**Pencil drawing head for a desktop 3D printer**

**Who and why**
- Schools and hobbyists own our printer with exchangeable heads. They want it to draw on paper with an ordinary pencil.
- Orders come in ones and twos, about 60 heads a year. The first ten should reach users within six weeks, and their comments will change the next batch.

**What it must do**
- Hold one pencil at a time, 7 to 8 mm thick (round, or over a hexagon's corners), from new down to 110 mm long.
- Let the user change the pencil in a minute with one hand tool.
- Draw over at least 150 × 150 mm.
- Measure the height of the aluminium bed through the paper, anywhere in the drawn area, and touch nothing but the point while drawing.

**Loads**
- 3 N sideways drag at the point, which may stray 0.5 mm at most.
- 5 N upward push on the pencil without slip.
- 50 N from any direction where the bed-measuring device hits the bed or a clip, without breakage.

**Fits the printer**
- The carriage is cross-shaped, and its arms slide in channels 25 mm wide.
- Two level 4 mm pins, front to rear and 35.5 mm apart, lie over the arms, 24.25 mm above the carriage's underside.
- The carriage's centre travels over the whole 200 × 200 mm bed.
- Supply is 12 V, with a three-pole signal socket of 2.5 mm pitch.

**Limits**
- 150 g and 115 mm in either plan direction, without cable.
- Indoor use; the bed may still be at 50 °C.

**Making it**
- We have a small workshop with a lathe, mill, laser cutter, printers and assembly benches, and outside suppliers for sheet metal, machining, moulding, fasteners and electronics.

---

**What the brief comes down to**

The printer supplies all motion, so the head needs no motor. It has three jobs: sit on the carriage without play, hold a pencil straight, and measure the bed. The drawing loads are small, 3 N across and 5 N up. The 50 N crash sizes the structure. Sixty a year, with changes between batches, rules out anything that waits for a mould.

**Where the pencil can go**

The carriage fills the middle, so the head is a plate with four posts around a cross-shaped channel. The pencil runs up through a post, which then guides it as well.

| Choice | Taken | Alternative, and why it loses |
|---|---|---|
| Pencil position | Through a post, 24.5 and 21 mm off centre | Outside the posts: about 39 mm off centre, and it needs its own guide tube |
| Grip | Slit collar | M3 screw on the wood: 83 N on a 2.5 mm tip is 17 MPa, which dents cedar |
| 7 to 8 mm range | Two collars, half a millimetre each | One collar: its jaw must turn 0.2 rad, 1.6 % strain even on the rear jaw's longer root, and PETG springs back from about 1.2 % |
| Pencil pressure | Rigid, set by the printer's height | Sprung slide: its play comes on top of a point budget that is nearly used up |
| Bed measuring | Inductive probe | Switch: it must reach below the point to touch first, then retract to draw |

The post's width adds up across the pin and the front pencil: 3.2 wall, 4.1 pin hole, 0.9 wall, 7.6 guide and 3.7 wall make 19.5 mm. Two posts and the channel make a 64 mm body. The rear post takes an 8.2 mm guide, which leaves only 0.6 mm beside its pin hole.

**Taking the play out of the carriage**

The 4 mm pins run in 4.1 mm drilled holes. Four sponge pads between plate and carriage are squeezed from 2 to 1.3 mm and keep the pins against one side. At about 0.094 MPa, 4 × 12 × 20 mm gives 90 N; I expect 40 N from the thinnest sheet.

Drag of 3 N acts up to 62 mm under the carriage, so it tilts the head with 0.19 N m. The weakest preload resists 40 N × 12.5 mm = 0.5 N m. A deck 0.3 mm under the carriage is the hard stop.

**Keeping the point still**

The collar grips the pencil under the plate, and a close guide in the top 20 mm of the post is the second bearing. The worst case is a 7.5 mm pencil in the rear guide with its point 45 mm under the clamp. Radial play of 0.35 mm becomes 0.35 × 50.5 / 49.5 = 0.36 mm at the point. The wood bends about 0.1 mm more if the collar holds it stiffly, and about 0.2 mm if the collar only acts as a pivot. That would break the 0.5 mm limit, so the pencil must be set 30 mm under the clamp (the model still shows 39 mm), and the probe to match: 0.35 × 35.5 / 49.5 + 0.2 = 0.45 mm.

The full guide needs 45 + 11 + 44 = 100 mm of pencil.

**A collar that springs back**

An M3 screw, 9.5 mm from the pencil, pulls a jaw shut. A relief slit leaves a root 1.8 mm thick and about 9 mm long for the jaw to bend in. The main slit widens from 0.5 to 1.5 mm over 10 mm, so the jaw turns 0.1 rad and shuts flat. Strain is 1.8 × 0.1 / (2 × 9) = 1 %.

That shuts the front jaw 0.6 mm under its bore, at 6.9 mm. The same slit in the rear block would shut at 8.1 − 0.6 = 7.5 mm and leave a pencil just over that loose. So the rear slit is a fifth wider, 0.6 to 1.8 mm: the jaw turns 0.12 rad and shuts at 8.1 − 0.72 = 7.4 mm. A 9 mm root would then reach 1.2 % strain, so the rear relief runs 2 mm further: 1.8 × 0.12 / (2 × 11) = 1 %.

At 0.05 N m the screw pulls 0.05 / (0.2 × 0.003) = 83 N. I estimate that the pencil slips at 60 N, and a 7 mm one, which leaves the front jaw 0.1 mm to close, at 20 N. A 7.5 mm one leaves the rear jaw 0.12 mm, so I expect 20 N there too. I rate the screw for 0.2 N m, because users overtighten.

**Hanging the probe**

The probe is an M12 × 1 type, rated 4 mm on iron and about 1.6 mm on aluminium. Its face is set 1 mm above the pencil point, so the point is still about 0.6 mm clear when the probe triggers, and the face clears the paper while drawing.

The underside of the bracket's ring is 19.5 mm below the body. With the pencil at its longest setting, the probe's thread ends 5 mm below the body, so a ring level with the body would miss it.

The ring is tapped, because an upper nut couldn't turn: its corners reach 9.8 mm from the axis and the arm stands 9.1 mm away. A thin nut and toothed washer below lock the thread. One turn moves the probe 1 mm.

In a crash, 50 N acts 52 mm below the bracket's neck. The neck is 14.8 × 6.2 mm, so bending gives 2,600 / 95 = 27 MPa. With twist I estimate 38 MPa.

**Pieces and processes**

| Piece | Count | Material | Process | What it asks of the shape |
|---|---|---|---|---|
| Body | 1 | PETG | Filament print, plate down | 45° roofs over the wide pencil bores and blind insert holes; fits drilled |
| Clamp block, wide clamp block | 1 each | PETG | Filament print, solid, top face down | Jaw bends along the layers; bore drilled to 7.5 or 8.1 |
| Bracket | 1 | PETG | Filament print, solid, on its back | Foot runs into the ring at 45°; hole printed at core size and tapped |
| Pad | 4 | Closed-cell EPDM foam | Laser cut from sheet | Flat outline |

PLA prints as easily, but it softens near 60 °C and creeps more under screws. Milling the body would mean cutting channels 38.5 mm deep from a block.

**Bought parts and cable**

- Six M3 × 12 fixing screws with locking patch, and two M3 × 22 clamp screws.
- Four M3 nuts, four heat-set inserts, and two 3 × 6 dowels.
- The probe with its nut and washer, a three-pole plug and a pencil.

The probe's 3.5 mm cable arches behind the right posts to the printer's socket. It has no clip on the head.

**Assembly and service**

1. Press the inserts hot into the plate.
2. Press a nut into each clamp block, start its clamp screw and add the dowel. Fix the blocks under the plate with two screws each.
3. Glue in the pads.
4. Drop two nuts into the bracket's seat, set the bracket on its key and drive its screws.
5. Screw the probe in from above, then add washer and nut from below.
6. Fit the plug only now, since the cable turns with the probe.
7. Slide the pencil in from above and clamp it.

To change a pencil, the user slackens one screw with a 2.5 mm key. With the lock nut slack, half a turn of the probe either way trims it with the plug on.

**Check against the brief**

The model doesn't yet have the one change that this table asks for before the first ten are made: it still has the probe on its bracket.

| Target | Verdict |
|---|---|
| First ten in six weeks, 60 a year | To be tested; no piece needs a mould |
| Pencils 7 to 8 mm | To be tested: front clamp to 7.5, rear clamp above |
| Pencils down to 110 mm | Met: 100 mm fills the guide |
| Change in a minute, one tool | To be tested |
| Draw 150 × 150 mm | Met: 175 × 179 mm, or 153 × 157 mm with the probe moved |
| Measure the bed anywhere in the drawn area | Missed: the probe stands 78 mm from the front pencil and shares 129 × 145 mm with it, 154 × 124 mm with the rear, so the printer must extrapolate the bed's height at some edges. Before the first ten are made, a probe short enough to hang under the plate's free front right corner must replace it, and its range on aluminium be tested. Its type, its holder and its cable's way have to be worked out, within 30 + 11 − 1 = 40 mm of height at the 30 mm setting. At 22 mm off centre each way it shares 153 × 157 mm (200 − 24.5 − 22 and 200 − 21 − 22) with either pencil, and drawing must stay inside that |
| Only the point touches | To be tested: probe 1 mm clear when set, less as the lead wears |
| Point strays 0.5 mm at most | To be tested: 0.45 mm at the 30 mm setting; at 45 mm about 0.46 mm, or near 0.6 mm if the collar only acts as a pivot |
| 5 N without slip | To be tested: 20 N estimated for a 7 mm pencil, and for one just over 7.5 mm in the rear clamp, which shuts at 8.1 − 0.72 = 7.4 mm |
| 50 N crash | To be tested: 38 MPa estimated |
| Carriage and pins | To be tested on a printer |
| 12 V, three-pole socket | Met: probe takes 6 to 36 V; plug has 2.5 mm pitch |
| 150 g | To be weighed: about 120 g |
| 115 mm in plan | Met: 101 × 101 mm |
| Bed at 50 °C | To be tested for creep in the clamps |

**Trade-offs I accept, and two points still open**

- Without a spring, line weight follows the bed map and the wear of the lead.
- The user must squeeze the pads with about 90 N to insert the pins.
- Off the carriage, a hard grip across the posts can overstress the plate. I estimate that it bears 100 N but not 250 N. This is open: a hand can grip that hard, so the plate must be made thicker before release.
- At 0.2 N m the clamp's lug has little reserve, so a leaflet in the box tells the user 0.05 N m, which is 1 N on the key 50 mm out. That doesn't settle it, since 4 N there already gives 0.2 N m: the lug must be thickened, or a torque-limiting key supplied, before the first ten go out.

design.py (build123d, millimetres) builds the pieces and their assembly, and ends with product, the parts list, where each made piece names the folder of its shop programs. Its other words: bodies: what moves as one, the first standing still; joins: how the copies of a body hold; joints: a tree, each at 0 in the pose drawn; after: joints that move first; holds_by: the pair that keeps a setting, or hand, or load; cables: drawn only; order: each copy with the way it comes from, and how far; show: about six seconds of the product at work; stands: false if it is held, hung or bolted down; mounted: what a wall, door or bench holds; comes_out: pulls right out; part_of: the larger machine; carries: the load of its use; yearly: how many are made in a year; spec: the ratings, loads, sizes and flows of such a product; tools: tool points with their payload.

FILE: design.py
"""Pencil drawing module for the printer, upright as it hangs on the carriage."""
import math

from build123d import *


# Printed fits
BED_EDGE = 0.4  # chamfer that takes up the spread of the first layer
LEAD_IN = 0.4
KEY_LONG, KEY_WIDE, KEY_HIGH = 6, 5, 1.25  # tapered key that locates the bracket
KEY_PLAY = 0.2  # a side
DRILL_POINT = 118

# ISO 2338 dowel that locates a clamp block, in drilled holes
DOWEL_D, DOWEL_LONG, DOWEL_HOLE_D = 3, 6, 3.1
DOWEL_X, DOWEL_Y = 8.5, -0.5  # from the pencil

# ISO 4762 M3 screws, ISO 4032 M3 nuts and M3 heat-set inserts
M3, M3_PITCH, M3_CLEAR = 3, 0.5, 3.4
HEAD_D, HEAD_H, SOCKET_AF, SOCKET_DEEP = 5.5, 3, 2.5, 1.65
NUT_AF, NUT_H = 5.5, 2.4
TRAP_AF, TRAP_ROOM = 5.7, 3.3  # nut traps: across flats, and along the screw
INSERT_D, INSERT_LONG, INSERT_ROOM = 4, 4, 0.5  # its hole, which the knurl melts into; room past its end
FIXING_SCREW, CLAMP_SCREW = 12, 22  # lengths

# Pencils of 7 to 8, round or over a hexagon's corners: the front clamp takes those to 7.5, the rear one the thicker
BORE_D, WIDE_BORE_D = 7.5, 8.1  # in the clamps
GUIDE_D, WIDE_GUIDE_D = 7.6, 8.2  # in the posts' tops, as second bearings

# Body: origin in the middle of its underside
BODY, PLATE = 64, 4.5
DECK, DECK_INSET = 1, 2  # thickens the plate inside its rim, and is the carriage's hard stop
POST, POST_TOP = 19.5, 44
CHANNEL = BODY - 2 * POST  # takes the printer's carriage
PIN_MOUTH, PIN_SPAN, PIN_Z = 4.7, 35.5, 30
PIN_D = 4.1  # the carriage's two 4 mm pins go right through, 24.25 over its underside
EAR, EAR_EDGE, EAR_ROOT = 7, 10, 14.5  # stands out over a clamp; height at its edge and at the post
PENCIL_X, PENCIL_Y = -24.5, -21
GUIDE_LONG, GUIDE_FREE_D = 20, 9  # under the guide the pencil runs free
SEAT_OUT, SEAT_HIGH, SEAT_END = 7.5, 9, 44  # the bracket's seat
SEAT_WALL = 3.5  # in front of the seat's nuts
SEAT_Y = -BODY / 2 - SEAT_OUT

# Clamp blocks, slit collars in one piece: origin on the pencil's axis, in the face that lies on the body
JAW_LONG, BACK_LONG, CHEEK_WIDE, JAW_WIDE = 14.5, 15, 10.5, 9.5  # from the pencil to the ends, the head's side and the nut's
CLAMP_HIGH, CLAMP_CORNER = 11, 2
LUG_WIDE, LUG_OUT, LUG_FILLET = 9.5, 7, 2
SLIT, SLIT_END = 0.5, 1.5  # at the bore and at the end, as printed; it tapers so that it shuts flat, as the jaw's stop
WIDE_SLIT, WIDE_SLIT_END = 0.6, 1.8  # in the wide block, whose jaw closes a fifth further, to grip from 7.5
SLIT_TAPER_X = -4.5  # where the taper starts
MOUTH_D, MOUTH_DEEP = 9.6, 0.75
PINCH_X, PINCH_Z, NUT_SUNK = -9.5, -4.5, 1.5
FIX_X, FIX_CORNER_Y, FIX_LUG_Y = 10, -6, 12  # two screws hold a block to the body
FIX_BORE_D, FIX_GRIP = 6, CLAMP_HIGH - HEAD_H
RELIEF_TO, RELIEF_WIDE = 7, 0.8  # a slit right through, out of the bore and along the jaw's root
RELIEF_FROM, WIDE_RELIEF_FROM = -3, -5  # its tip stands out beside the pencil, so that the printed root is long enough to spring back
RELIEF_EYE_D = 1.6  # rounds its end at the lug
ROOT_THICK = 1.8  # the wall beside that slit, in which the jaw bends
SWAY_D, WIDE_SWAY_D, SWAY_LONG = 4.6, 5, 12  # room round the screw's middle, where the closing jaw moves aside

# Pads between the posts: firm closed-cell EPDM sponge, ASTM D1056 2A3. The pinned carriage squeezes them by 0.7, with
# about 90 N, which keeps the pins to one side of their holes; the thinnest sheet still gives 40 N
PAD_WIDE, PAD_THICK, PAD_CORNER, PAD_INSET = 20, 2, 0.5, 1
PAD_LONG, PAD_ROOM = 12, 0.5  # its length, its room in the deck, and the rear and right pads
PAD_OUT = BODY / 2 - PAD_INSET - PAD_LONG / 2

# Bracket: origin in its back face, between the screws, level with the body's underside
BRACKET_WIDE, BRACKET_THICK = 31, 6.2
BRACKET_X = SEAT_END - BRACKET_WIDE / 2
BRACKET_SPAN, BRACKET_SCREW_Z = 16, SEAT_HIGH / 2
BRACKET_BORE_D, BRACKET_GRIP = 6.5, 2
STEP_ASIDE, STEP_DOWN, BRACKET_DROP = 17.5, 6, 19.5
RING_D, RING_THICK, RING_OUT = 24, 4.5, 15.3
HUB_D, HUB_HIGH = 14, 2  # a flat cone, webbed to the arm, stiffens the ring and lengthens its thread
GUSSET_FILLET, NECK_FILLET = 6, 2
GUSSET = 5  # wide

# Inductive probe LJ12A3-4-Z/BX, M12 x 1: origin in its sensing face
PROBE_D, PROBE_PITCH, PROBE_LONG = 12, 1, 62
TIP_D, TIP_LONG = 10.6, 5.5
THREAD_END, NECK_D, LABEL_THICK = 50, 11, 0.1
CAP_FLANGE, BOOT_D, BOOT_HIGH, BOOT_X = 1, 5.6, 5.5, -2
BARREL_END = PROBE_LONG - CAP_FLANGE
CABLE_D = 3.5
BARREL_BORE, CAP_BORE, CAP_SPIGOT, CAP_FACE = 9.8, 8.6, 3, 0.6
CORE_HIGH, CORE_BACK, CORE_POST, CORE_BORE, CORE_WINDOW, CORE_SLOT = 4, 1.2, 3.8, 1.8, 7, 1.6
CORE_TOP = CAP_FACE + CORE_HIGH
COIL_HIGH, COIL_LEAD, COIL_LEAD_X = 2.4, 0.3, 3.2
CARRIER_D, CARRIER_HIGH, CARRIER_SLOT = 5.5, 4, 2
BOARD_WIDE, BOARD_THICK, BOARD_LONG = 8, 0.8, 46
BOARD_Z = CORE_TOP + CARRIER_HIGH - CARRIER_SLOT
BOARD_END = BOARD_Z + BOARD_LONG
BOARD_PARTS = [  # x, height over the board's start, width, length, thickness
    (0, 6, 2.5, 3.2, 1.6),  # tank capacitor
    (0, 14, 3.9, 4.9, 1.5),  # oscillator, demodulator and trigger
    (-1.8, 21, 1.25, 2, 0.6),  # range resistor
    (1.8, 21, 1.25, 2, 1),  # filter capacitor
    (0, 27, 2.9, 1.3, 1),  # regulator
    (0, 33, 4.5, 2.5, 1.5),  # output transistor
    (0, 39, 3.7, 1.6, 1.1),  # polarity diode
]
LAMP_D, LAMP_X, LAMP_LONG, LAMP_LEAD, LAMP_SPAN = 2, 2.9, 4, 0.4, 1.2
PROBE_NUT_AF, PROBE_NUT_H, PROBE_NUT_TURN = 17, 3, 26
WASHER_D, WASHER_ROOT, WASHER_BORE, WASHER_THICK, WASHER_HIGH = 21.5, 18, 12.5, 0.8, 2
WASHER_TEETH, TOOTH_WIDE, WASHER_TURN = 10, 2.2, 5

# Hexagonal pencil: origin at its point
PENCIL_AF, PENCIL_D, PENCIL_LONG = 6.8, 7.4, 172
LEAD_D, POINT_D, POINT_ANGLE = 2, 0.5, 10
FERRULE_Z, FERRULE_LONG, FERRULE_D, FERRULE_BORE = 154, 14, 7.4, 6.6
BEAD_PITCH, BEAD_COUNT, BEAD_SPAN, BEAD_R, BEAD_DEEP = 1.1, 4, 7.5, 1.2, 0.07
WOOD_END = FERRULE_Z + FERRULE_LONG / 2

# Plug JST XHP-3: origin where the cable enters
PLUG_WIDE, PLUG_THICK, PLUG_LONG, PLUG_PITCH = 9.8, 4.1, 7.5, 2.5
PLUG_AT = (-125, 64, 61)  # in the printer's probe socket
CABLE_WAY = [  # points and headings: over the bracket, behind the right posts and off to the left
    ([43, -48, 81], [0, 0.6, 0.8]),
    ([43, -22, 101], [0, 0.9, 0.4]),
    ([48, 6, 109], [0.2, 1, 0.1]),
    ([50, 32, 106], [-0.2, 0.9, -0.4]),
    ([29, 50, 85], [-0.8, 0.2, -0.6]),
    ([-6, 56, 62], [-0.9, 0.1, -0.5]),
    ([-36, 60, 48], [-1, 0.1, 0]),
    ([-63, 63, 54], [-1, 0, 0]),
    ([-79, 64, 52], [-1, 0, 0]),
    ([-100, 64, 59], [-1, 0, 0.3]),
]

# Settings
STICK_OUT = 39  # pencil point under the clamp
BODY_Z = STICK_OUT + CLAMP_HIGH
PROBE_X, PROBE_Y = BRACKET_X + STEP_ASIDE, SEAT_Y - RING_OUT
PROBE_Z = 1  # sensing face over the pencil point
RING_Z = BODY_Z - BRACKET_DROP

ON_END = (Align.CENTER, Align.CENTER, Align.MIN)


def key(play=0):
    """A key with 45 degree flanks on z = 0, or with play its socket."""
    with BuildPart(mode=Mode.PRIVATE) as wedge:
        with BuildSketch():
            Rectangle(KEY_LONG + 2 * play, KEY_WIDE + 2 * play)
        extrude(amount=KEY_HIGH + play, taper=45)
    return wedge.part


def nut_trap(run):
    """The room of a nut that stands on z = 0, and the way along +x by which it slides in."""
    with BuildPart(mode=Mode.PRIVATE) as trap:
        with BuildSketch():
            RegularPolygon(TRAP_AF / 2, 6, major_radius=False)
            Rectangle(run, TRAP_AF, align=(Align.MIN, Align.CENTER))
        extrude(amount=TRAP_ROOM)
    return trap.part


def funnel(long, wide):
    """The lead-in round the mouth of a slot that opens on z = 0."""
    with BuildPart(mode=Mode.PRIVATE) as flare:
        with BuildSketch():
            Rectangle(long + 2 * LEAD_IN, wide + 2 * LEAD_IN)
        extrude(amount=-LEAD_IN, taper=45)
    return flare.part


def dowel_hole():
    """A blind drilled hole that opens on z = 0 and takes half the dowel, whose end has its play in the drill's point."""
    r, deep = DOWEL_HOLE_D / 2, DOWEL_LONG / 2
    with BuildPart(mode=Mode.PRIVATE) as hole:
        with BuildSketch(Plane.XZ):
            Polygon((0, 0), (0, -deep - r / math.tan(math.radians(DRILL_POINT / 2))), (r, -deep), (r, -LEAD_IN),
                    (r + LEAD_IN, 0), align=None)
        revolve(axis=Axis.Z)
    return hole.part


def roofed_bore(d, deep, lead_in):
    """A bore that rises from z = 0, with a 45 degree roof that prints without support."""
    r = d / 2
    with BuildPart(mode=Mode.PRIVATE) as bore:
        with BuildSketch(Plane.XZ):
            Polygon((0, 0), (r + lead_in, 0), (r, lead_in), (r, deep), (0, deep + r), align=None)
        revolve(axis=Axis.Z)
    return bore.part


def make_body():
    half, inner = BODY / 2, CHANNEL / 2
    seat_face = Plane((BRACKET_X, SEAT_Y, BRACKET_SCREW_Z), x_dir=(1, 0, 0), z_dir=(0, -1, 0))
    pencils = [Rot(Z=turn) * Pos(PENCIL_X, PENCIL_Y) for turn in (0, 180)]
    with BuildPart() as body:
        # Plate, deck with the pads' bays, and posts
        Box(BODY, BODY, PLATE, align=ON_END)
        with BuildSketch(Plane.XY.offset(PLATE)):
            Rectangle(BODY - 2 * DECK_INSET, BODY - 2 * DECK_INSET)
            with PolarLocations(PAD_OUT, 4):
                RectangleRounded(PAD_LONG + 2 * PAD_ROOM, PAD_WIDE + 2 * PAD_ROOM, PAD_CORNER + PAD_ROOM, mode=Mode.SUBTRACT)
        extrude(amount=DECK)
        with GridLocations(BODY - POST, BODY - POST, 2, 2):
            Box(POST, POST, POST_TOP, align=ON_END)
        tops = body.edges().group_by(Axis.Z)[-1]
        chamfer([e for e in tops if min(abs(e.center().X), abs(e.center().Y)) < inner + LEAD_IN], LEAD_IN)  # leads the carriage in
        # An ear over each clamp
        with BuildSketch(Plane.XZ.offset(inner)):
            Polygon((-half, 0), (-half, EAR_ROOT), (-half - EAR, EAR_EDGE), (-half - EAR, 0), align=None)
        ear = extrude(amount=POST)
        add(ear.rotate(Axis.Z, 180))
        # Seat of the bracket, flared back to the plate
        with BuildSketch():
            Polygon((inner, SEAT_Y), (SEAT_END, SEAT_Y), (SEAT_END, -half), (half, -inner), (inner, -inner), align=None)
        extrude(amount=SEAT_HIGH)
        chamfer(body.faces().sort_by(Axis.Z)[0].edges(), BED_EDGE)
        with Locations(seat_face):
            add(key())
        # Pencil guides
        for pencil, d in zip(pencils, (GUIDE_D, WIDE_GUIDE_D)):
            with Locations(pencil * Pos(Z=POST_TOP)):
                CounterSinkHole(d / 2, d / 2 + LEAD_IN, POST_TOP, 90)
            with Locations(pencil):
                add(roofed_bore(GUIDE_FREE_D, POST_TOP - GUIDE_LONG, BED_EDGE), mode=Mode.SUBTRACT)
        # Pin holes, in line through the front and rear posts
        with Locations([Rot(Z=turn) * Pos(side * PIN_SPAN / 2, y, PIN_Z) * Rot(X=90)
                        for turn in (0, 180) for side in (-1, 1) for y in (-half, inner)]):
            CounterSinkHole(PIN_D / 2, PIN_MOUTH / 2, POST, 90)
        # Holes of each clamp's inserts, blind under the post and through beside it, and of its dowel
        for pencil in pencils:
            with Locations(pencil * Pos(FIX_X, FIX_CORNER_Y)):
                add(roofed_bore(INSERT_D, INSERT_LONG + INSERT_ROOM, BED_EDGE), mode=Mode.SUBTRACT)
            with Locations(pencil * Pos(FIX_X, FIX_LUG_Y)):
                add(roofed_bore(INSERT_D, PLATE + DECK, BED_EDGE), mode=Mode.SUBTRACT)
            with Locations(pencil * Pos(DOWEL_X, DOWEL_Y) * Rot(X=180)):
                add(dowel_hole(), mode=Mode.SUBTRACT)
        # Screw holes of the bracket; their nuts drop in from above
        for side in (-1, 1):
            screw = seat_face.location * Pos(X=side * BRACKET_SPAN / 2)
            with Locations(screw):
                CounterSinkHole(M3_CLEAR / 2, M3_CLEAR / 2 + LEAD_IN, FIXING_SCREW, 90)
            with Locations(screw * Pos(Z=-SEAT_WALL - TRAP_ROOM) * Rot(Z=90)):
                add(nut_trap(SEAT_HIGH), mode=Mode.SUBTRACT)
            with Locations((BRACKET_X + side * BRACKET_SPAN / 2, SEAT_Y + SEAT_WALL + TRAP_ROOM / 2, SEAT_HIGH)):
                add(funnel(TRAP_AF, TRAP_ROOM), mode=Mode.SUBTRACT)
    return body.part


def slit_collar(bore_d, slit, slit_end, relief_from, sway_d):
    lug, lug_end = BACK_LONG - LUG_WIDE, JAW_WIDE + LUG_OUT
    root_y = JAW_WIDE - ROOT_THICK
    relief_y = root_y - RELIEF_WIDE / 2
    with BuildPart() as block:
        # Block and lug, with their corners cut, and the slit that frees the jaw
        with BuildSketch() as outline:
            Polygon((-JAW_LONG, -CHEEK_WIDE), (BACK_LONG, -CHEEK_WIDE), (BACK_LONG, lug_end), (lug, lug_end),
                    (lug, JAW_WIDE), (-JAW_LONG, JAW_WIDE), align=None)
            corners = outline.vertices().group_by(Axis.X)
            chamfer(corners[0] + corners[-1], CLAMP_CORNER)
            fillet(outline.vertices().sort_by_distance((lug, JAW_WIDE))[0], LUG_FILLET)
            Polygon((0, -slit / 2), (0, slit / 2), (SLIT_TAPER_X, slit / 2), (-JAW_LONG, slit_end / 2),
                    (-JAW_LONG, -slit_end / 2), (SLIT_TAPER_X, -slit / 2), align=None, mode=Mode.SUBTRACT)
        extrude(amount=-CLAMP_HIGH)
        chamfer(block.faces().sort_by(Axis.Z)[-1].edges(), BED_EDGE)
        # The pencil's bore, with its lead-in above and its mouth below
        CounterSinkHole(bore_d / 2, bore_d / 2 + LEAD_IN, CLAMP_HIGH, 90)
        with Locations((0, 0, -CLAMP_HIGH)):
            Cylinder(MOUTH_D / 2, MOUTH_DEEP, align=ON_END, mode=Mode.SUBTRACT)
        with Locations((0, 0, MOUTH_DEEP - CLAMP_HIGH)):
            Cone(MOUTH_D / 2, 0, MOUTH_D / 2, align=ON_END, mode=Mode.SUBTRACT)
        # The relief thins the jaw's root
        with BuildSketch():
            Rectangle(RELIEF_WIDE, relief_y, align=(Align.CENTER, Align.MIN))
            with Locations(((relief_from + RELIEF_TO) / 2, relief_y)):
                SlotCenterToCenter(RELIEF_TO - relief_from, RELIEF_WIDE)
            with Locations((RELIEF_TO, root_y - RELIEF_EYE_D / 2)):
                Circle(RELIEF_EYE_D / 2)
        extrude(amount=-CLAMP_HIGH, mode=Mode.SUBTRACT)
        # Hole of the clamp screw, and the seat that its nut is pressed into
        nut_side = Plane((PINCH_X, JAW_WIDE, PINCH_Z), x_dir=(1, 0, 0), z_dir=(0, 1, 0))
        with Locations(nut_side):
            Hole(M3_CLEAR / 2)
        with Locations(nut_side.offset(-JAW_WIDE)):
            Cylinder(sway_d / 2, SWAY_LONG, mode=Mode.SUBTRACT)
        with BuildSketch(nut_side):
            RegularPolygon(NUT_AF / 2, 6, major_radius=False)
        extrude(amount=-NUT_SUNK, mode=Mode.SUBTRACT)
        with BuildSketch(nut_side):
            RegularPolygon(NUT_AF / 2 + LEAD_IN, 6, major_radius=False)
        extrude(amount=-LEAD_IN, taper=45, mode=Mode.SUBTRACT)
        # Fixing screws, flush with the underside, and the dowel between them
        with Locations([Pos(FIX_X, y, -CLAMP_HIGH) * Rot(X=180) for y in (FIX_CORNER_Y, FIX_LUG_Y)]):
            CounterBoreHole(M3_CLEAR / 2, FIX_BORE_D / 2, CLAMP_HIGH - FIX_GRIP, CLAMP_HIGH)
        with Locations((DOWEL_X, DOWEL_Y)):
            add(dowel_hole(), mode=Mode.SUBTRACT)
    return block.part


def make_clamp_block():
    return slit_collar(BORE_D, SLIT, SLIT_END, RELIEF_FROM, SWAY_D)


def make_wide_clamp_block():
    return slit_collar(WIDE_BORE_D, WIDE_SLIT, WIDE_SLIT_END, WIDE_RELIEF_FROM, WIDE_SWAY_D)


def make_bracket():
    half = BRACKET_WIDE / 2
    left, right, floor = STEP_ASIDE - half, STEP_ASIDE + half, RING_THICK - BRACKET_DROP
    with BuildPart() as bracket:
        # Arm, which steps down and to the right
        with BuildSketch(Plane.XZ) as arm:
            Polygon((-half, SEAT_HIGH), (-half, 0), (left, -STEP_DOWN), (left, -BRACKET_DROP), (right, -BRACKET_DROP),
                    (right, -STEP_DOWN), (half, 0), (half, SEAT_HIGH), align=None)
            fillet([arm.vertices().sort_by_distance(corner)[0] for corner in ((left, -STEP_DOWN), (half, 0))], NECK_FILLET)
        extrude(amount=BRACKET_THICK)
        # Foot, which runs into the ring at 45 degrees, and the ring's hub
        with BuildSketch(Plane.XY.offset(-BRACKET_DROP)) as foot:
            Polygon((left, 0), (left, -RING_OUT), (left + half / 2, -RING_OUT - half / 2),
                    (right - half / 2, -RING_OUT - half / 2), (right, -RING_OUT), (right, 0), align=None)
            with Locations((STEP_ASIDE, -RING_OUT)):
                Circle(RING_D / 2)
        extrude(amount=RING_THICK)
        with Locations((STEP_ASIDE, -RING_OUT, floor)):
            Cone(RING_D / 2 - LEAD_IN, HUB_D / 2, HUB_HIGH, align=ON_END)
            Box(HUB_D, RING_OUT - BRACKET_THICK, HUB_HIGH, align=(Align.CENTER, Align.MIN, Align.MIN))
        # A gusset at each side, blended into arm and foot, and trimmed to their outlines
        with BuildSketch(Plane.YZ.offset(left), Plane.YZ.offset(right - GUSSET)) as gusset:
            top, toe = (-BRACKET_THICK, -STEP_DOWN), (-RING_OUT, floor)
            Polygon((0, 0), (-BRACKET_THICK, 0), top, toe, (-RING_OUT - half / 2, floor), (-RING_OUT - half / 2, -BRACKET_DROP),
                    (0, -BRACKET_DROP), align=None)
            fillet([gusset.vertices().sort_by_distance(corner)[0] for corner in (top, toe)], GUSSET_FILLET)
        gussets = extrude(amount=GUSSET, mode=Mode.PRIVATE)
        add(gussets & extrude(foot.sketch, amount=BRACKET_DROP, mode=Mode.PRIVATE)
            & extrude(arm.sketch, amount=RING_OUT + half, mode=Mode.PRIVATE))
        chamfer(bracket.faces().sort_by(Axis.Y)[-1].edges(), BED_EDGE)
        # The probe's hole, printed at the core size of the M12 x 1 thread that is tapped in it
        with Locations((STEP_ASIDE, -RING_OUT, floor + HUB_HIGH)):
            CounterSinkHole((PROBE_D - PROBE_PITCH) / 2, PROBE_D / 2 + LEAD_IN, RING_THICK + HUB_HIGH, 90)
        # Screws and key socket
        with Locations([Pos(side * BRACKET_SPAN / 2, -BRACKET_THICK, BRACKET_SCREW_Z) * Rot(X=90) for side in (-1, 1)]):
            CounterBoreHole(M3_CLEAR / 2, BRACKET_BORE_D / 2, BRACKET_THICK - BRACKET_GRIP, BRACKET_THICK)
        with Locations(Pos(Z=BRACKET_SCREW_Z) * Rot(X=90)):
            add(key(KEY_PLAY), mode=Mode.SUBTRACT)
    return bracket.part


def make_pad():
    with BuildPart() as pad:
        with BuildSketch():
            RectangleRounded(PAD_LONG, PAD_WIDE, PAD_CORNER)
        extrude(amount=PAD_THICK)
    return pad.part


def socket_screw(length):
    with BuildPart() as screw:
        Cylinder(HEAD_D / 2, HEAD_H, align=ON_END)
        fillet(screw.edges().sort_by(Axis.Z)[-1], 0.3)
        Cylinder(M3 / 2, length, align=(Align.CENTER, Align.CENTER, Align.MAX))
        chamfer(screw.edges().sort_by(Axis.Z)[0], 0.35)
        with BuildSketch(Plane.XY.offset(HEAD_H)):
            RegularPolygon(SOCKET_AF / 2, 6, major_radius=False)
        extrude(amount=-SOCKET_DEEP, mode=Mode.SUBTRACT)
    return screw.part


def make_fixing_screw():
    return socket_screw(FIXING_SCREW)


def make_clamp_screw():
    return socket_screw(CLAMP_SCREW)


def hexagon_nut(thread, across_flats, high, bevel_angle):
    flat, corner = across_flats / 2, across_flats / math.sqrt(3)
    bevel = (corner - flat) * math.tan(math.radians(bevel_angle))
    with BuildPart() as nut:
        with BuildSketch(Plane.XZ):
            Polygon((thread / 2, 0), (flat - 0.05, 0), (corner + 0.05, bevel), (corner + 0.05, high - bevel),
                    (flat - 0.05, high), (thread / 2, high), align=None)
        revolve(axis=Axis.Z)
        with BuildSketch():
            RegularPolygon(flat, 6, major_radius=False)
        extrude(amount=high, mode=Mode.INTERSECT)
    return nut.part


def make_nut():
    return hexagon_nut(M3, NUT_AF, NUT_H, 30)


def make_jaw_nut():
    return make_nut()


def make_insert():
    with BuildPart() as insert:
        with BuildSketch():
            Circle(INSERT_D / 2)
            Circle(M3 / 2, mode=Mode.SUBTRACT)
        extrude(amount=-INSERT_LONG)
    return insert.part


def make_dowel():
    with BuildPart() as dowel:
        Cylinder(DOWEL_D / 2, DOWEL_LONG, align=ON_END)
        chamfer(dowel.edges().filter_by(GeomType.CIRCLE), 0.3)
    return dowel.part


def make_probe_nut():
    return hexagon_nut(PROBE_D, PROBE_NUT_AF, PROBE_NUT_H, 15)


def make_toothed_washer():
    rim, root, tip = WASHER_D / 2, WASHER_ROOT / 2, WASHER_BORE / 2
    land, under = tip + 0.8, WASHER_HIGH - WASHER_THICK
    with BuildPart() as washer:
        # The rim lies on the ring, and the teeth are set down toward the nut
        with BuildSketch(Plane.XZ):
            Polygon((tip, 0), (land, 0), (root, under), (rim, under), (rim, WASHER_HIGH), (root, WASHER_HIGH),
                    (land, WASHER_THICK), (tip, WASHER_THICK), align=None)
        revolve(axis=Axis.Z)
        with BuildSketch():
            Circle(root)
            with PolarLocations(root, WASHER_TEETH):
                Rectangle(WASHER_ROOT - WASHER_BORE + 1, TOOTH_WIDE, mode=Mode.SUBTRACT)
        extrude(amount=WASHER_HIGH, mode=Mode.SUBTRACT)
    return washer.part


def make_probe_barrel():
    with BuildPart() as barrel:
        with BuildSketch(Plane.XZ):
            run_out = (PROBE_D - NECK_D) / 2
            Polygon((BARREL_BORE / 2, TIP_LONG), (NECK_D / 2, TIP_LONG), (PROBE_D / 2, TIP_LONG + run_out),
                    (PROBE_D / 2, THREAD_END - run_out), (NECK_D / 2, THREAD_END), (NECK_D / 2, BARREL_END),
                    (BARREL_BORE / 2, BARREL_END), align=None)
        revolve(axis=Axis.Z)
    return barrel.part


def make_probe_label():
    with BuildPart() as label:
        with BuildSketch(Plane.XY.offset(THREAD_END)):
            Circle(NECK_D / 2 + LABEL_THICK)
            Circle(NECK_D / 2, mode=Mode.SUBTRACT)
        extrude(amount=BARREL_END - THREAD_END)
    return label.part


def make_sensing_cap():
    with BuildPart() as cap:
        Cylinder(TIP_D / 2, TIP_LONG, align=ON_END)
        fillet(cap.edges().sort_by(Axis.Z)[0], 0.5)
        with Locations((0, 0, TIP_LONG)):
            Cylinder(BARREL_BORE / 2, CAP_SPIGOT, align=ON_END)
        with Locations((0, 0, CAP_FACE)):
            Cylinder(CAP_BORE / 2, TIP_LONG + CAP_SPIGOT, align=ON_END, mode=Mode.SUBTRACT)
    return cap.part


def make_rear_cap():
    with BuildPart() as cap:
        with Locations((0, 0, BARREL_END)):
            Cylinder(NECK_D / 2, CAP_FLANGE, align=ON_END)
        fillet(cap.edges().sort_by(Axis.Z)[-1], 0.5)
        with Locations((0, 0, BARREL_END - CAP_SPIGOT)):
            Cylinder(BARREL_BORE / 2, CAP_SPIGOT, align=ON_END)
        with Locations((BOOT_X, 0, PROBE_LONG)):
            Cylinder(BOOT_D / 2, BOOT_HIGH, align=ON_END)
        fillet(cap.edges().sort_by(Axis.Z)[-1], 0.4)
        with Locations((BOOT_X, 0, PROBE_LONG)):
            Hole(CABLE_D / 2)
        with Locations((LAMP_X, 0, PROBE_LONG)):
            Hole(LAMP_D / 2)
    return cap.part


def make_ferrite_core():
    with BuildPart() as core:
        with BuildSketch(Plane.XY.offset(CAP_FACE)):
            Circle(CAP_BORE / 2)
            Circle(CORE_BORE / 2, mode=Mode.SUBTRACT)
            with PolarLocations(CAP_BORE / 2, 2):
                SlotOverall(CAP_BORE - CORE_POST - 1, CORE_SLOT, mode=Mode.SUBTRACT)
        extrude(amount=CORE_HIGH)
        with BuildSketch(Plane.XY.offset(CAP_FACE)):
            Circle(CORE_WINDOW / 2)
            Circle(CORE_POST / 2, mode=Mode.SUBTRACT)
        extrude(amount=CORE_HIGH - CORE_BACK, mode=Mode.SUBTRACT)
    return core.part


def make_coil():
    top = CORE_TOP - CORE_BACK
    with BuildPart() as coil:
        with BuildSketch(Plane.XY.offset(top)):
            Circle(CORE_WINDOW / 2)
            Circle(CORE_POST / 2, mode=Mode.SUBTRACT)
        extrude(amount=-COIL_HIGH)
        # Both leads rise through the core's slots to the board
        with Locations((-COIL_LEAD_X, 0, top), (COIL_LEAD_X, 0, top)):
            Cylinder(COIL_LEAD / 2, BOARD_Z - top, align=ON_END)
    return coil.part


def make_core_carrier():
    with BuildPart() as carrier:
        with Locations((0, 0, CORE_TOP)):
            Cylinder(CARRIER_D / 2, CARRIER_HIGH, align=ON_END)
            Cylinder(CORE_BORE / 2, CORE_HIGH / 2, align=(Align.CENTER, Align.CENTER, Align.MAX))
        with Locations((0, 0, BOARD_Z)):
            Box(BOARD_WIDE, BOARD_THICK, CARRIER_SLOT, align=ON_END, mode=Mode.SUBTRACT)
    return carrier.part


def make_probe_board():
    with BuildPart() as board:
        with Locations((0, 0, BOARD_Z)):
            Box(BOARD_WIDE, BOARD_THICK, BOARD_LONG, align=ON_END)
        for x, up, wide, long, thick in BOARD_PARTS:
            with Locations((x, -(BOARD_THICK + thick) / 2, BOARD_Z + up)):
                Box(wide, thick, long)
    return board.part


def make_probe_lamp():
    foot = PROBE_LONG - LAMP_LONG
    with BuildPart() as lamp:
        with Locations((LAMP_X, 0, foot)):
            Cylinder(LAMP_D / 2, LAMP_LONG + LAMP_D / 2, align=ON_END)
        fillet(lamp.edges().sort_by(Axis.Z)[-1], 0.8)
        with Locations([(LAMP_X + side * LAMP_SPAN / 2, 0, BOARD_END) for side in (-1, 1)]):
            Box(LAMP_LEAD, LAMP_LEAD, foot - BOARD_END, align=ON_END)
    return lamp.part


def make_potting():
    potted = [make_sensing_cap(), make_coil(), make_core_carrier(), make_probe_board(), make_probe_lamp()]
    with BuildPart() as potting:
        with Locations((0, 0, CORE_TOP)):
            Cylinder(CAP_BORE / 2, TIP_LONG - CORE_TOP, align=ON_END)
        with Locations((0, 0, TIP_LONG)):
            Cylinder(BARREL_BORE / 2, BARREL_END - CAP_SPIGOT - TIP_LONG, align=ON_END)
        add(potted, mode=Mode.SUBTRACT)
        with Locations((BOOT_X, 0, BOARD_END)):
            Cylinder(CABLE_D / 2, BARREL_END - BOARD_END, align=ON_END, mode=Mode.SUBTRACT)
    return potting.part


def sharpened(d, top):
    """A rod of diameter d, from the pencil's point up to top."""
    cone = (d - POINT_D) / 2 / math.tan(math.radians(POINT_ANGLE))
    with BuildPart(mode=Mode.PRIVATE) as rod:
        with BuildSketch(Plane.XZ):
            Polygon((0, 0), (POINT_D / 2, 0), (d / 2, cone), (d / 2, top), (0, top), align=None)
        revolve(axis=Axis.Z)
    return rod.part


def make_pencil():
    with BuildPart() as wood:
        with BuildSketch():
            RegularPolygon(PENCIL_AF / 2, 6, major_radius=False, rotation=90)
        extrude(amount=FERRULE_Z)
        add(sharpened(PENCIL_D, FERRULE_Z), mode=Mode.INTERSECT)
        with Locations((0, 0, FERRULE_Z)):
            Cylinder(FERRULE_BORE / 2, WOOD_END - FERRULE_Z, align=ON_END)
        Cylinder(LEAD_D / 2, WOOD_END, align=ON_END, mode=Mode.SUBTRACT)
    return wood.part


def make_pencil_lead():
    return sharpened(LEAD_D, WOOD_END)


def make_ferrule():
    with BuildPart() as ferrule:
        with BuildSketch(Plane.XZ):
            with Locations((FERRULE_BORE / 2, FERRULE_Z)):
                Rectangle((FERRULE_D - FERRULE_BORE) / 2, FERRULE_LONG, align=Align.MIN)
            # Two rows of rolled beads
            with Locations([(FERRULE_D / 2 + BEAD_R - BEAD_DEEP, FERRULE_Z + (FERRULE_LONG + side * BEAD_SPAN) / 2) for side in (-1, 1)]):
                with GridLocations(0, BEAD_PITCH, 1, BEAD_COUNT):
                    Circle(BEAD_R, mode=Mode.SUBTRACT)
        revolve(axis=Axis.Z)
    return ferrule.part


def make_eraser():
    with BuildPart() as eraser:
        with Locations((0, 0, WOOD_END)):
            Cylinder(FERRULE_BORE / 2, PENCIL_LONG - WOOD_END, align=ON_END)
        fillet(eraser.edges().sort_by(Axis.Z)[-1], 1)
    return eraser.part


def make_plug():
    with BuildPart() as plug:
        Box(PLUG_WIDE, PLUG_THICK, PLUG_LONG, align=ON_END)
        chamfer(plug.faces().sort_by(Axis.Z)[-1].edges(), LEAD_IN)
        # Two ribs key it in the socket
        with Locations([(side * PLUG_PITCH, -PLUG_THICK / 2, 0) for side in (-1, 1)]):
            Box(1, 1.6, PLUG_LONG - 1, align=ON_END)
        with Locations([(pole * PLUG_PITCH, 0, PLUG_LONG) for pole in (-1, 0, 1)]):
            Box(1, 1, PLUG_LONG, mode=Mode.SUBTRACT)
    return plug.part


if __name__ == "__main__":
    pad, dowel, insert = make_pad(), make_dowel(), make_insert()
    nut, jaw_nut = make_nut(), make_jaw_nut()
    fixing_screw, clamp_screw = make_fixing_screw(), make_clamp_screw()
    clamps = [Rot(Z=turn) * Pos(PENCIL_X, PENCIL_Y, BODY_Z) for turn in (0, 180)]
    fixings = [at * Pos(FIX_X, y) for at in clamps for y in (FIX_CORNER_Y, FIX_LUG_Y)]
    pinches = [at * Pos(PINCH_X, -CHEEK_WIDE, PINCH_Z) * Rot(X=90) for at in clamps]
    seats = [Pos(BRACKET_X + side * BRACKET_SPAN / 2, SEAT_Y, BODY_Z + BRACKET_SCREW_Z) * Rot(X=90) for side in (-1, 1)]
    probe, ring, pencil = Pos(PROBE_X, PROBE_Y, PROBE_Z), Pos(PROBE_X, PROBE_Y, RING_Z), Pos(PENCIL_X, PENCIL_Y)
    assembly = Compound(children=[
        Pos(Z=BODY_Z) * make_body(),  # Body-1
        clamps[0] * make_clamp_block(),  # Clamp block-1
        clamps[1] * make_wide_clamp_block(),  # Wide clamp block-1
        *[at * Pos(DOWEL_X, DOWEL_Y, -DOWEL_LONG / 2) * dowel for at in clamps],  # Dowel
        *[at * Pos(Z=-FIX_GRIP) * Rot(X=180) * fixing_screw for at in fixings],  # Fixing screw
        *[at * Rot(X=180) * insert for at in fixings],  # Insert
        *[at * clamp_screw for at in pinches],  # Clamp screw
        *[at * Pos(Z=NUT_SUNK - CHEEK_WIDE - JAW_WIDE) * Rot(X=180) * jaw_nut for at in pinches],  # Jaw nut
        *[Rot(Z=turn) * Pos(PAD_OUT, 0, BODY_Z + PLATE) * pad for turn in (0, 90, 180, 270)],  # Pad
        Pos(BRACKET_X, SEAT_Y, BODY_Z) * make_bracket(),  # Bracket-1
        *[at * Pos(Z=BRACKET_GRIP) * fixing_screw for at in seats],  # Fixing screw
        *[at * Pos(Z=-SEAT_WALL - NUT_H) * Rot(Z=90) * nut for at in seats],  # Nut
        probe * make_probe_barrel(),  # Probe barrel-1
        probe * make_probe_label(),  # Probe label-1
        probe * make_sensing_cap(),  # Sensing cap-1
        probe * make_rear_cap(),  # Rear cap-1
        probe * make_ferrite_core(),  # Ferrite core-1
        probe * make_coil(),  # Coil-1
        probe * make_core_carrier(),  # Core carrier-1
        probe * make_probe_board(),  # Probe board-1
        probe * make_probe_lamp(),  # Probe lamp-1
        probe * make_potting(),  # Potting-1
        ring * Pos(Z=-WASHER_HIGH) * Rot(Z=WASHER_TURN) * make_toothed_washer(),  # Toothed washer-1
        ring * Pos(Z=-WASHER_HIGH - PROBE_NUT_H) * Rot(Z=PROBE_NUT_TURN) * make_probe_nut(),  # Probe nut-1
        pencil * make_pencil(),  # Pencil-1
        pencil * make_pencil_lead(),  # Pencil lead-1
        pencil * make_ferrule(),  # Ferrule-1
        pencil * make_eraser(),  # Eraser-1
        Pos(PLUG_AT) * Rot(Y=-90) * Rot(Z=90) * make_plug(),  # Plug-1
    ])

PROBE = "inductive proximity sensor LJ12A3-4-Z/BX, M12 x 1, 4 mm, NPN normally open, 6 to 36 V DC, 300 mA, with cable"
PENCIL = "hexagonal HB pencil with eraser"
PROBE_PARTS = ["Probe barrel-1", "Probe label-1", "Sensing cap-1", "Rear cap-1", "Ferrite core-1", "Coil-1",
               "Core carrier-1", "Probe board-1", "Probe lamp-1", "Potting-1"]
PENCIL_PARTS = ["Pencil-1", "Pencil lead-1", "Ferrule-1", "Eraser-1"]
PINCH_AT = [PENCIL_X + PINCH_X, PENCIL_Y - CHEEK_WIDE, BODY_Z + PINCH_Z]

product = {
    "name": "Pencil drawing module",
    "yearly": 60,
    "part_of": "MakerMex MM1 3D printer",
    "stands": False,
    "mounted": ["Body-1", "Plug-1"],  # by the printer's carriage and pins, and by its probe socket
    "pieces": {
        "Body": {"folder": "body", "material": "PETG", "finish": "#f9631c plastic"},
        "Clamp block": {"folder": "clamp_block", "material": "PETG", "finish": "#f9631c plastic"},
        "Wide clamp block": {"folder": "wide_clamp_block", "material": "PETG", "finish": "#f9631c plastic"},
        "Bracket": {"folder": "bracket", "material": "PETG", "finish": "black plastic", "threads": [
            {"male": False, "d": PROBE_D, "pitch": PROBE_PITCH, "from": [STEP_ASIDE, -RING_OUT, -BRACKET_DROP],
             "to": [STEP_ASIDE, -RING_OUT, RING_THICK + HUB_HIGH - BRACKET_DROP]}]},
        "Pad": {"folder": "pad", "material": "foam", "finish": "#3c3a40 rubber"},
        # The fixing screws have a nylon locking patch, which the standard's name leaves out
        "Fixing screw": {"bought": f"ISO4762 M3x{FIXING_SCREW}", "finish": "stainless steel"},
        "Clamp screw": {"bought": f"ISO4762 M3x{CLAMP_SCREW}", "finish": "stainless steel"},
        "Nut": {"bought": "ISO4032 M3", "finish": "stainless steel"},
        "Jaw nut": {"bought": "ISO4032 M3", "finish": "stainless steel"},
        "Insert": {"bought": f"INSERT M3x{INSERT_LONG}", "finish": "brass"},
        "Dowel": {"bought": f"ISO2338 {DOWEL_D}x{DOWEL_LONG}", "finish": "stainless steel"},
        "Probe barrel": {"bought": PROBE, "material": "brass", "finish": "nickel", "grams": 15, "threads": [
            {"male": True, "d": PROBE_D, "pitch": PROBE_PITCH, "from": [0, 0, TIP_LONG], "to": [0, 0, THREAD_END]}]},
        "Probe label": {"bought": PROBE, "material": "PET", "finish": "white plastic", "grams": 0.05},
        "Sensing cap": {"bought": PROBE, "material": "ABS", "finish": "#2377cd plastic", "grams": 0.3},
        "Rear cap": {"bought": PROBE, "material": "ABS", "finish": "#2377cd plastic", "grams": 0.4},
        "Ferrite core": {"bought": PROBE, "material": "ferrite", "finish": "dark grey paint", "grams": 0.6},
        "Coil": {"bought": PROBE, "material": "copper", "finish": "copper", "grams": 0.4},
        "Core carrier": {"bought": PROBE, "material": "PA6", "finish": "grey plastic", "grams": 0.1},
        "Probe board": {"bought": PROBE, "material": "FR4", "finish": "green plastic", "grams": 0.8},
        "Probe lamp": {"bought": PROBE, "material": "epoxy", "finish": "red plastic", "grams": 0.05},
        "Potting": {"bought": PROBE, "material": "epoxy", "finish": "#c8a060 plastic", "grams": 4},
        # The washer and the thin nut come with the probe
        "Toothed washer": {"bought": "internal tooth lock washer M12, 12.5 x 21.5 x 0.8", "material": "spring steel",
                           "finish": "zinc steel", "grams": 1.4},
        "Probe nut": {"bought": "thin sensor nut M12x1, hexagon 17, 3 thick, brass", "material": "brass",
                      "finish": "nickel", "grams": 3.4, "threads": [
            {"male": False, "d": PROBE_D, "pitch": PROBE_PITCH, "from": [0, 0, 0], "to": [0, 0, PROBE_NUT_H]}]},
        "Pencil": {"bought": PENCIL, "material": "cedar", "finish": "#f79a10 paint", "grams": 2.8},
        "Pencil lead": {"bought": PENCIL, "material": "graphite", "finish": "#4a4a4e paint", "grams": 1},
        "Ferrule": {"bought": PENCIL, "material": "brass", "finish": "brass", "grams": 0.7},
        "Eraser": {"bought": PENCIL, "material": "rubber", "finish": "#e9a59a rubber", "grams": 0.5},
        "Plug": {"bought": "plug JST XHP-3, 3 poles, 2.5 mm, keyed, 3 A", "material": "PA6", "finish": "white plastic", "grams": 0.4},
    },
    "bodies": {
        "head": ["Body-1"],
        "front screw": ["Clamp screw-1"],
        "rear screw": ["Clamp screw-2"],
        "pencil": PENCIL_PARTS,
        "probe": PROBE_PARTS,
        "lock nut": ["Probe nut-1"],
    },
    "joins": [
        *[[f"Pad-{n}", "Body-1", "glue"] for n in range(1, 5)],
        *[[f"Insert-{n}", "Body-1", "press"] for n in range(1, 5)],  # pressed in hot
        ["Jaw nut-1", "Clamp block-1", "press"], ["Jaw nut-2", "Wide clamp block-1", "press"],
    ],
    "joints": [
        # Each screw bends its block's jaw onto the pencil. 0.05 N m puts 250 N or more round it, at any turn of its hexagon,
        # and it slips at 60 N (a 7 mm one, or a 7.5 mm one in the wide block, at 20 N). The slit shuts 0.6 under the bore's size,
        # or 0.72 in the wide block; slackened, the jaw springs back
        {"name": "front clamp", "type": "screw", "on": "head", "moves": "front screw", "at": PINCH_AT, "axis": [0, -1, 0],
         "pitch": M3_PITCH, "range": [0, 8 * 360], "comes_out": True},
        {"name": "rear clamp", "type": "screw", "on": "head", "moves": "rear screw", "at": [-PINCH_AT[0], -PINCH_AT[1], PINCH_AT[2]],
         "axis": [0, 1, 0], "pitch": M3_PITCH, "range": [0, 8 * 360], "comes_out": True},
        # The pencil draws with its point 30 to 45 under the clamp, and comes out either way. It has no spring: the
        # printer's Z offset, with the bed's map from the probe, sets its pressure
        {"name": "pencil setting", "type": "slide", "on": "head", "moves": "pencil", "at": [PENCIL_X, PENCIL_Y, BODY_Z], "axis": [0, 0, 1],
         "range": [-134, 95], "comes_out": True, "after": {"front clamp": 360}, "holds_by": ["Clamp block-1", "Pencil-1"]},
        {"name": "probe lock", "type": "screw", "on": "probe", "moves": "lock nut", "at": [PROBE_X, PROBE_Y, RING_Z], "axis": [0, 0, -1],
         "pitch": PROBE_PITCH, "range": [0, 30 * 360], "comes_out": True},
        # The probe is screwed to its height once, before its plug goes on; half a turn either way then trims it live, and
        # the pencil is set to the probe. Downward the thread's run-out stops it, which a plain thread can't do
        {"name": "probe setting", "type": "screw", "on": "head", "moves": "probe", "at": [PROBE_X, PROBE_Y, RING_Z], "axis": [0, 0, 1],
         "pitch": PROBE_PITCH, "range": [-14 * 360, 31 * 360], "comes_out": True, "after": {"probe lock": 30 * 360},
         "holds_by": ["Probe nut-1", "Toothed washer-1"]},
    ],
    "tools": [{"on": "Pencil lead-1", "at": [PENCIL_X, PENCIL_Y, 0], "payload_kg": 0.005}],
    # Supply: the printer's fused 12 V rail, 15 mA for the probe; the printer's switch cuts it. The one cable has three cores:
    # brown +12 V, blue 0 V, and black, the open collector (300 mA at most), which reaches the printer's Z probe input
    # through the printer's own diode or optocoupler. The cable is 1.2 m long, and its cores fan out to the plug's three
    # contacts; it is drawn short, and whole up to the plug
    "cables": [{"d": CABLE_D, "finish": "black rubber", "through": [
        ["probe", [PROBE_X + BOOT_X, PROBE_Y, PROBE_Z + BOARD_END], [0, 0, 1]],
        ["probe", [PROBE_X + BOOT_X, PROBE_Y, PROBE_Z + PROBE_LONG + BOOT_HIGH], [0, 0, 1]],
        *[["head", point, heading] for point, heading in CABLE_WAY],
        ["head", list(PLUG_AT), [-1, 0, 0]]]}],
    "order": [
        {"put": ["Body-1"]},
        {"put": [f"Insert-{n}" for n in range(1, 5)], "from": [0, 0, -1], "travel": 10},
        *[step for end, block, n, s in (("front", "Clamp block-1", 1, 1), ("rear", "Wide clamp block-1", 2, -1)) for step in (
            {"group": f"{end} clamp", "steps": [
                {"put": [block]},
                {"put": [f"Jaw nut-{n}"], "from": [0, s, 0], "travel": 15},
                {"put": [f"Clamp screw-{n}"], "from": [0, -s, 0], "travel": 25},
                {"put": [f"Dowel-{n}"], "from": [0, 0, 1], "travel": 10}]},
            {"put": [f"@{end} clamp"], "from": [0, 0, -1], "travel": 20})],
        {"put": [f"Fixing screw-{n}" for n in range(1, 5)], "from": [0, 0, -1], "travel": 25},
        {"put": [f"Pad-{n}" for n in range(1, 5)], "from": [0, 0, 1], "travel": 50},
        {"put": ["Nut-1", "Nut-2"], "from": [0, 0, 1], "travel": 50},
        {"put": ["Bracket-1"], "from": [0, -1, 0], "travel": 20},
        {"put": ["Fixing screw-5", "Fixing screw-6"], "from": [0, -1, 0], "travel": 35},
        {"put": PROBE_PARTS, "from": [0, 0, 1], "travel": 65},
        {"put": ["Toothed washer-1"], "from": [0, 0, -1], "travel": 35},
        {"put": ["Probe nut-1"], "from": [0, 0, -1], "travel": 35},
        {"put": ["Plug-1"], "from": [-1, 0, 0], "travel": 15},
        {"put": PENCIL_PARTS, "from": [0, 0, 1], "travel": 100},
    ],
    "show": [
        {"move": {"front clamp": 4 * 360}, "seconds": 0.8},
        {"move": {"pencil setting": 30}, "seconds": 0.8},
        {"move": {"pencil setting": 0}, "seconds": 0.8},
        {"move": {"front clamp": 0}, "seconds": 0.8},
        {"move": {"probe lock": 2 * 360}, "seconds": 0.6},
        {"move": {"probe setting": 180}, "seconds": 0.6},
        {"move": {"probe setting": 0}, "seconds": 0.6},
        {"light": True, "seconds": 0.6},
        {"move": {"probe lock": 0}, "seconds": 0.6},
    ],
    "carries": [{"on": ["Pencil lead-1"], "newtons": 5, "way": [0, 0, 1]}],
    "spec": {
        "grams": 120,
        "volts": 12,
        "loads": [
            {"on": "Pencil lead-1", "newtons": 3, "way": [1, 0, 0], "at": [PENCIL_X, PENCIL_Y, 0]},  # drag of the point
            {"joint": "front clamp", "newton_metres": 0.2},  # four times the torque that it needs
            *[{"on": "Sensing cap-1", "newtons": 50, "way": way, "at": [PROBE_X, PROBE_Y, PROBE_Z]}  # the probe runs into the bed or a clip
              for way in ([1, 0, 0], [0, 1, 0], [0, 0, 1])],
        ],
    },
}
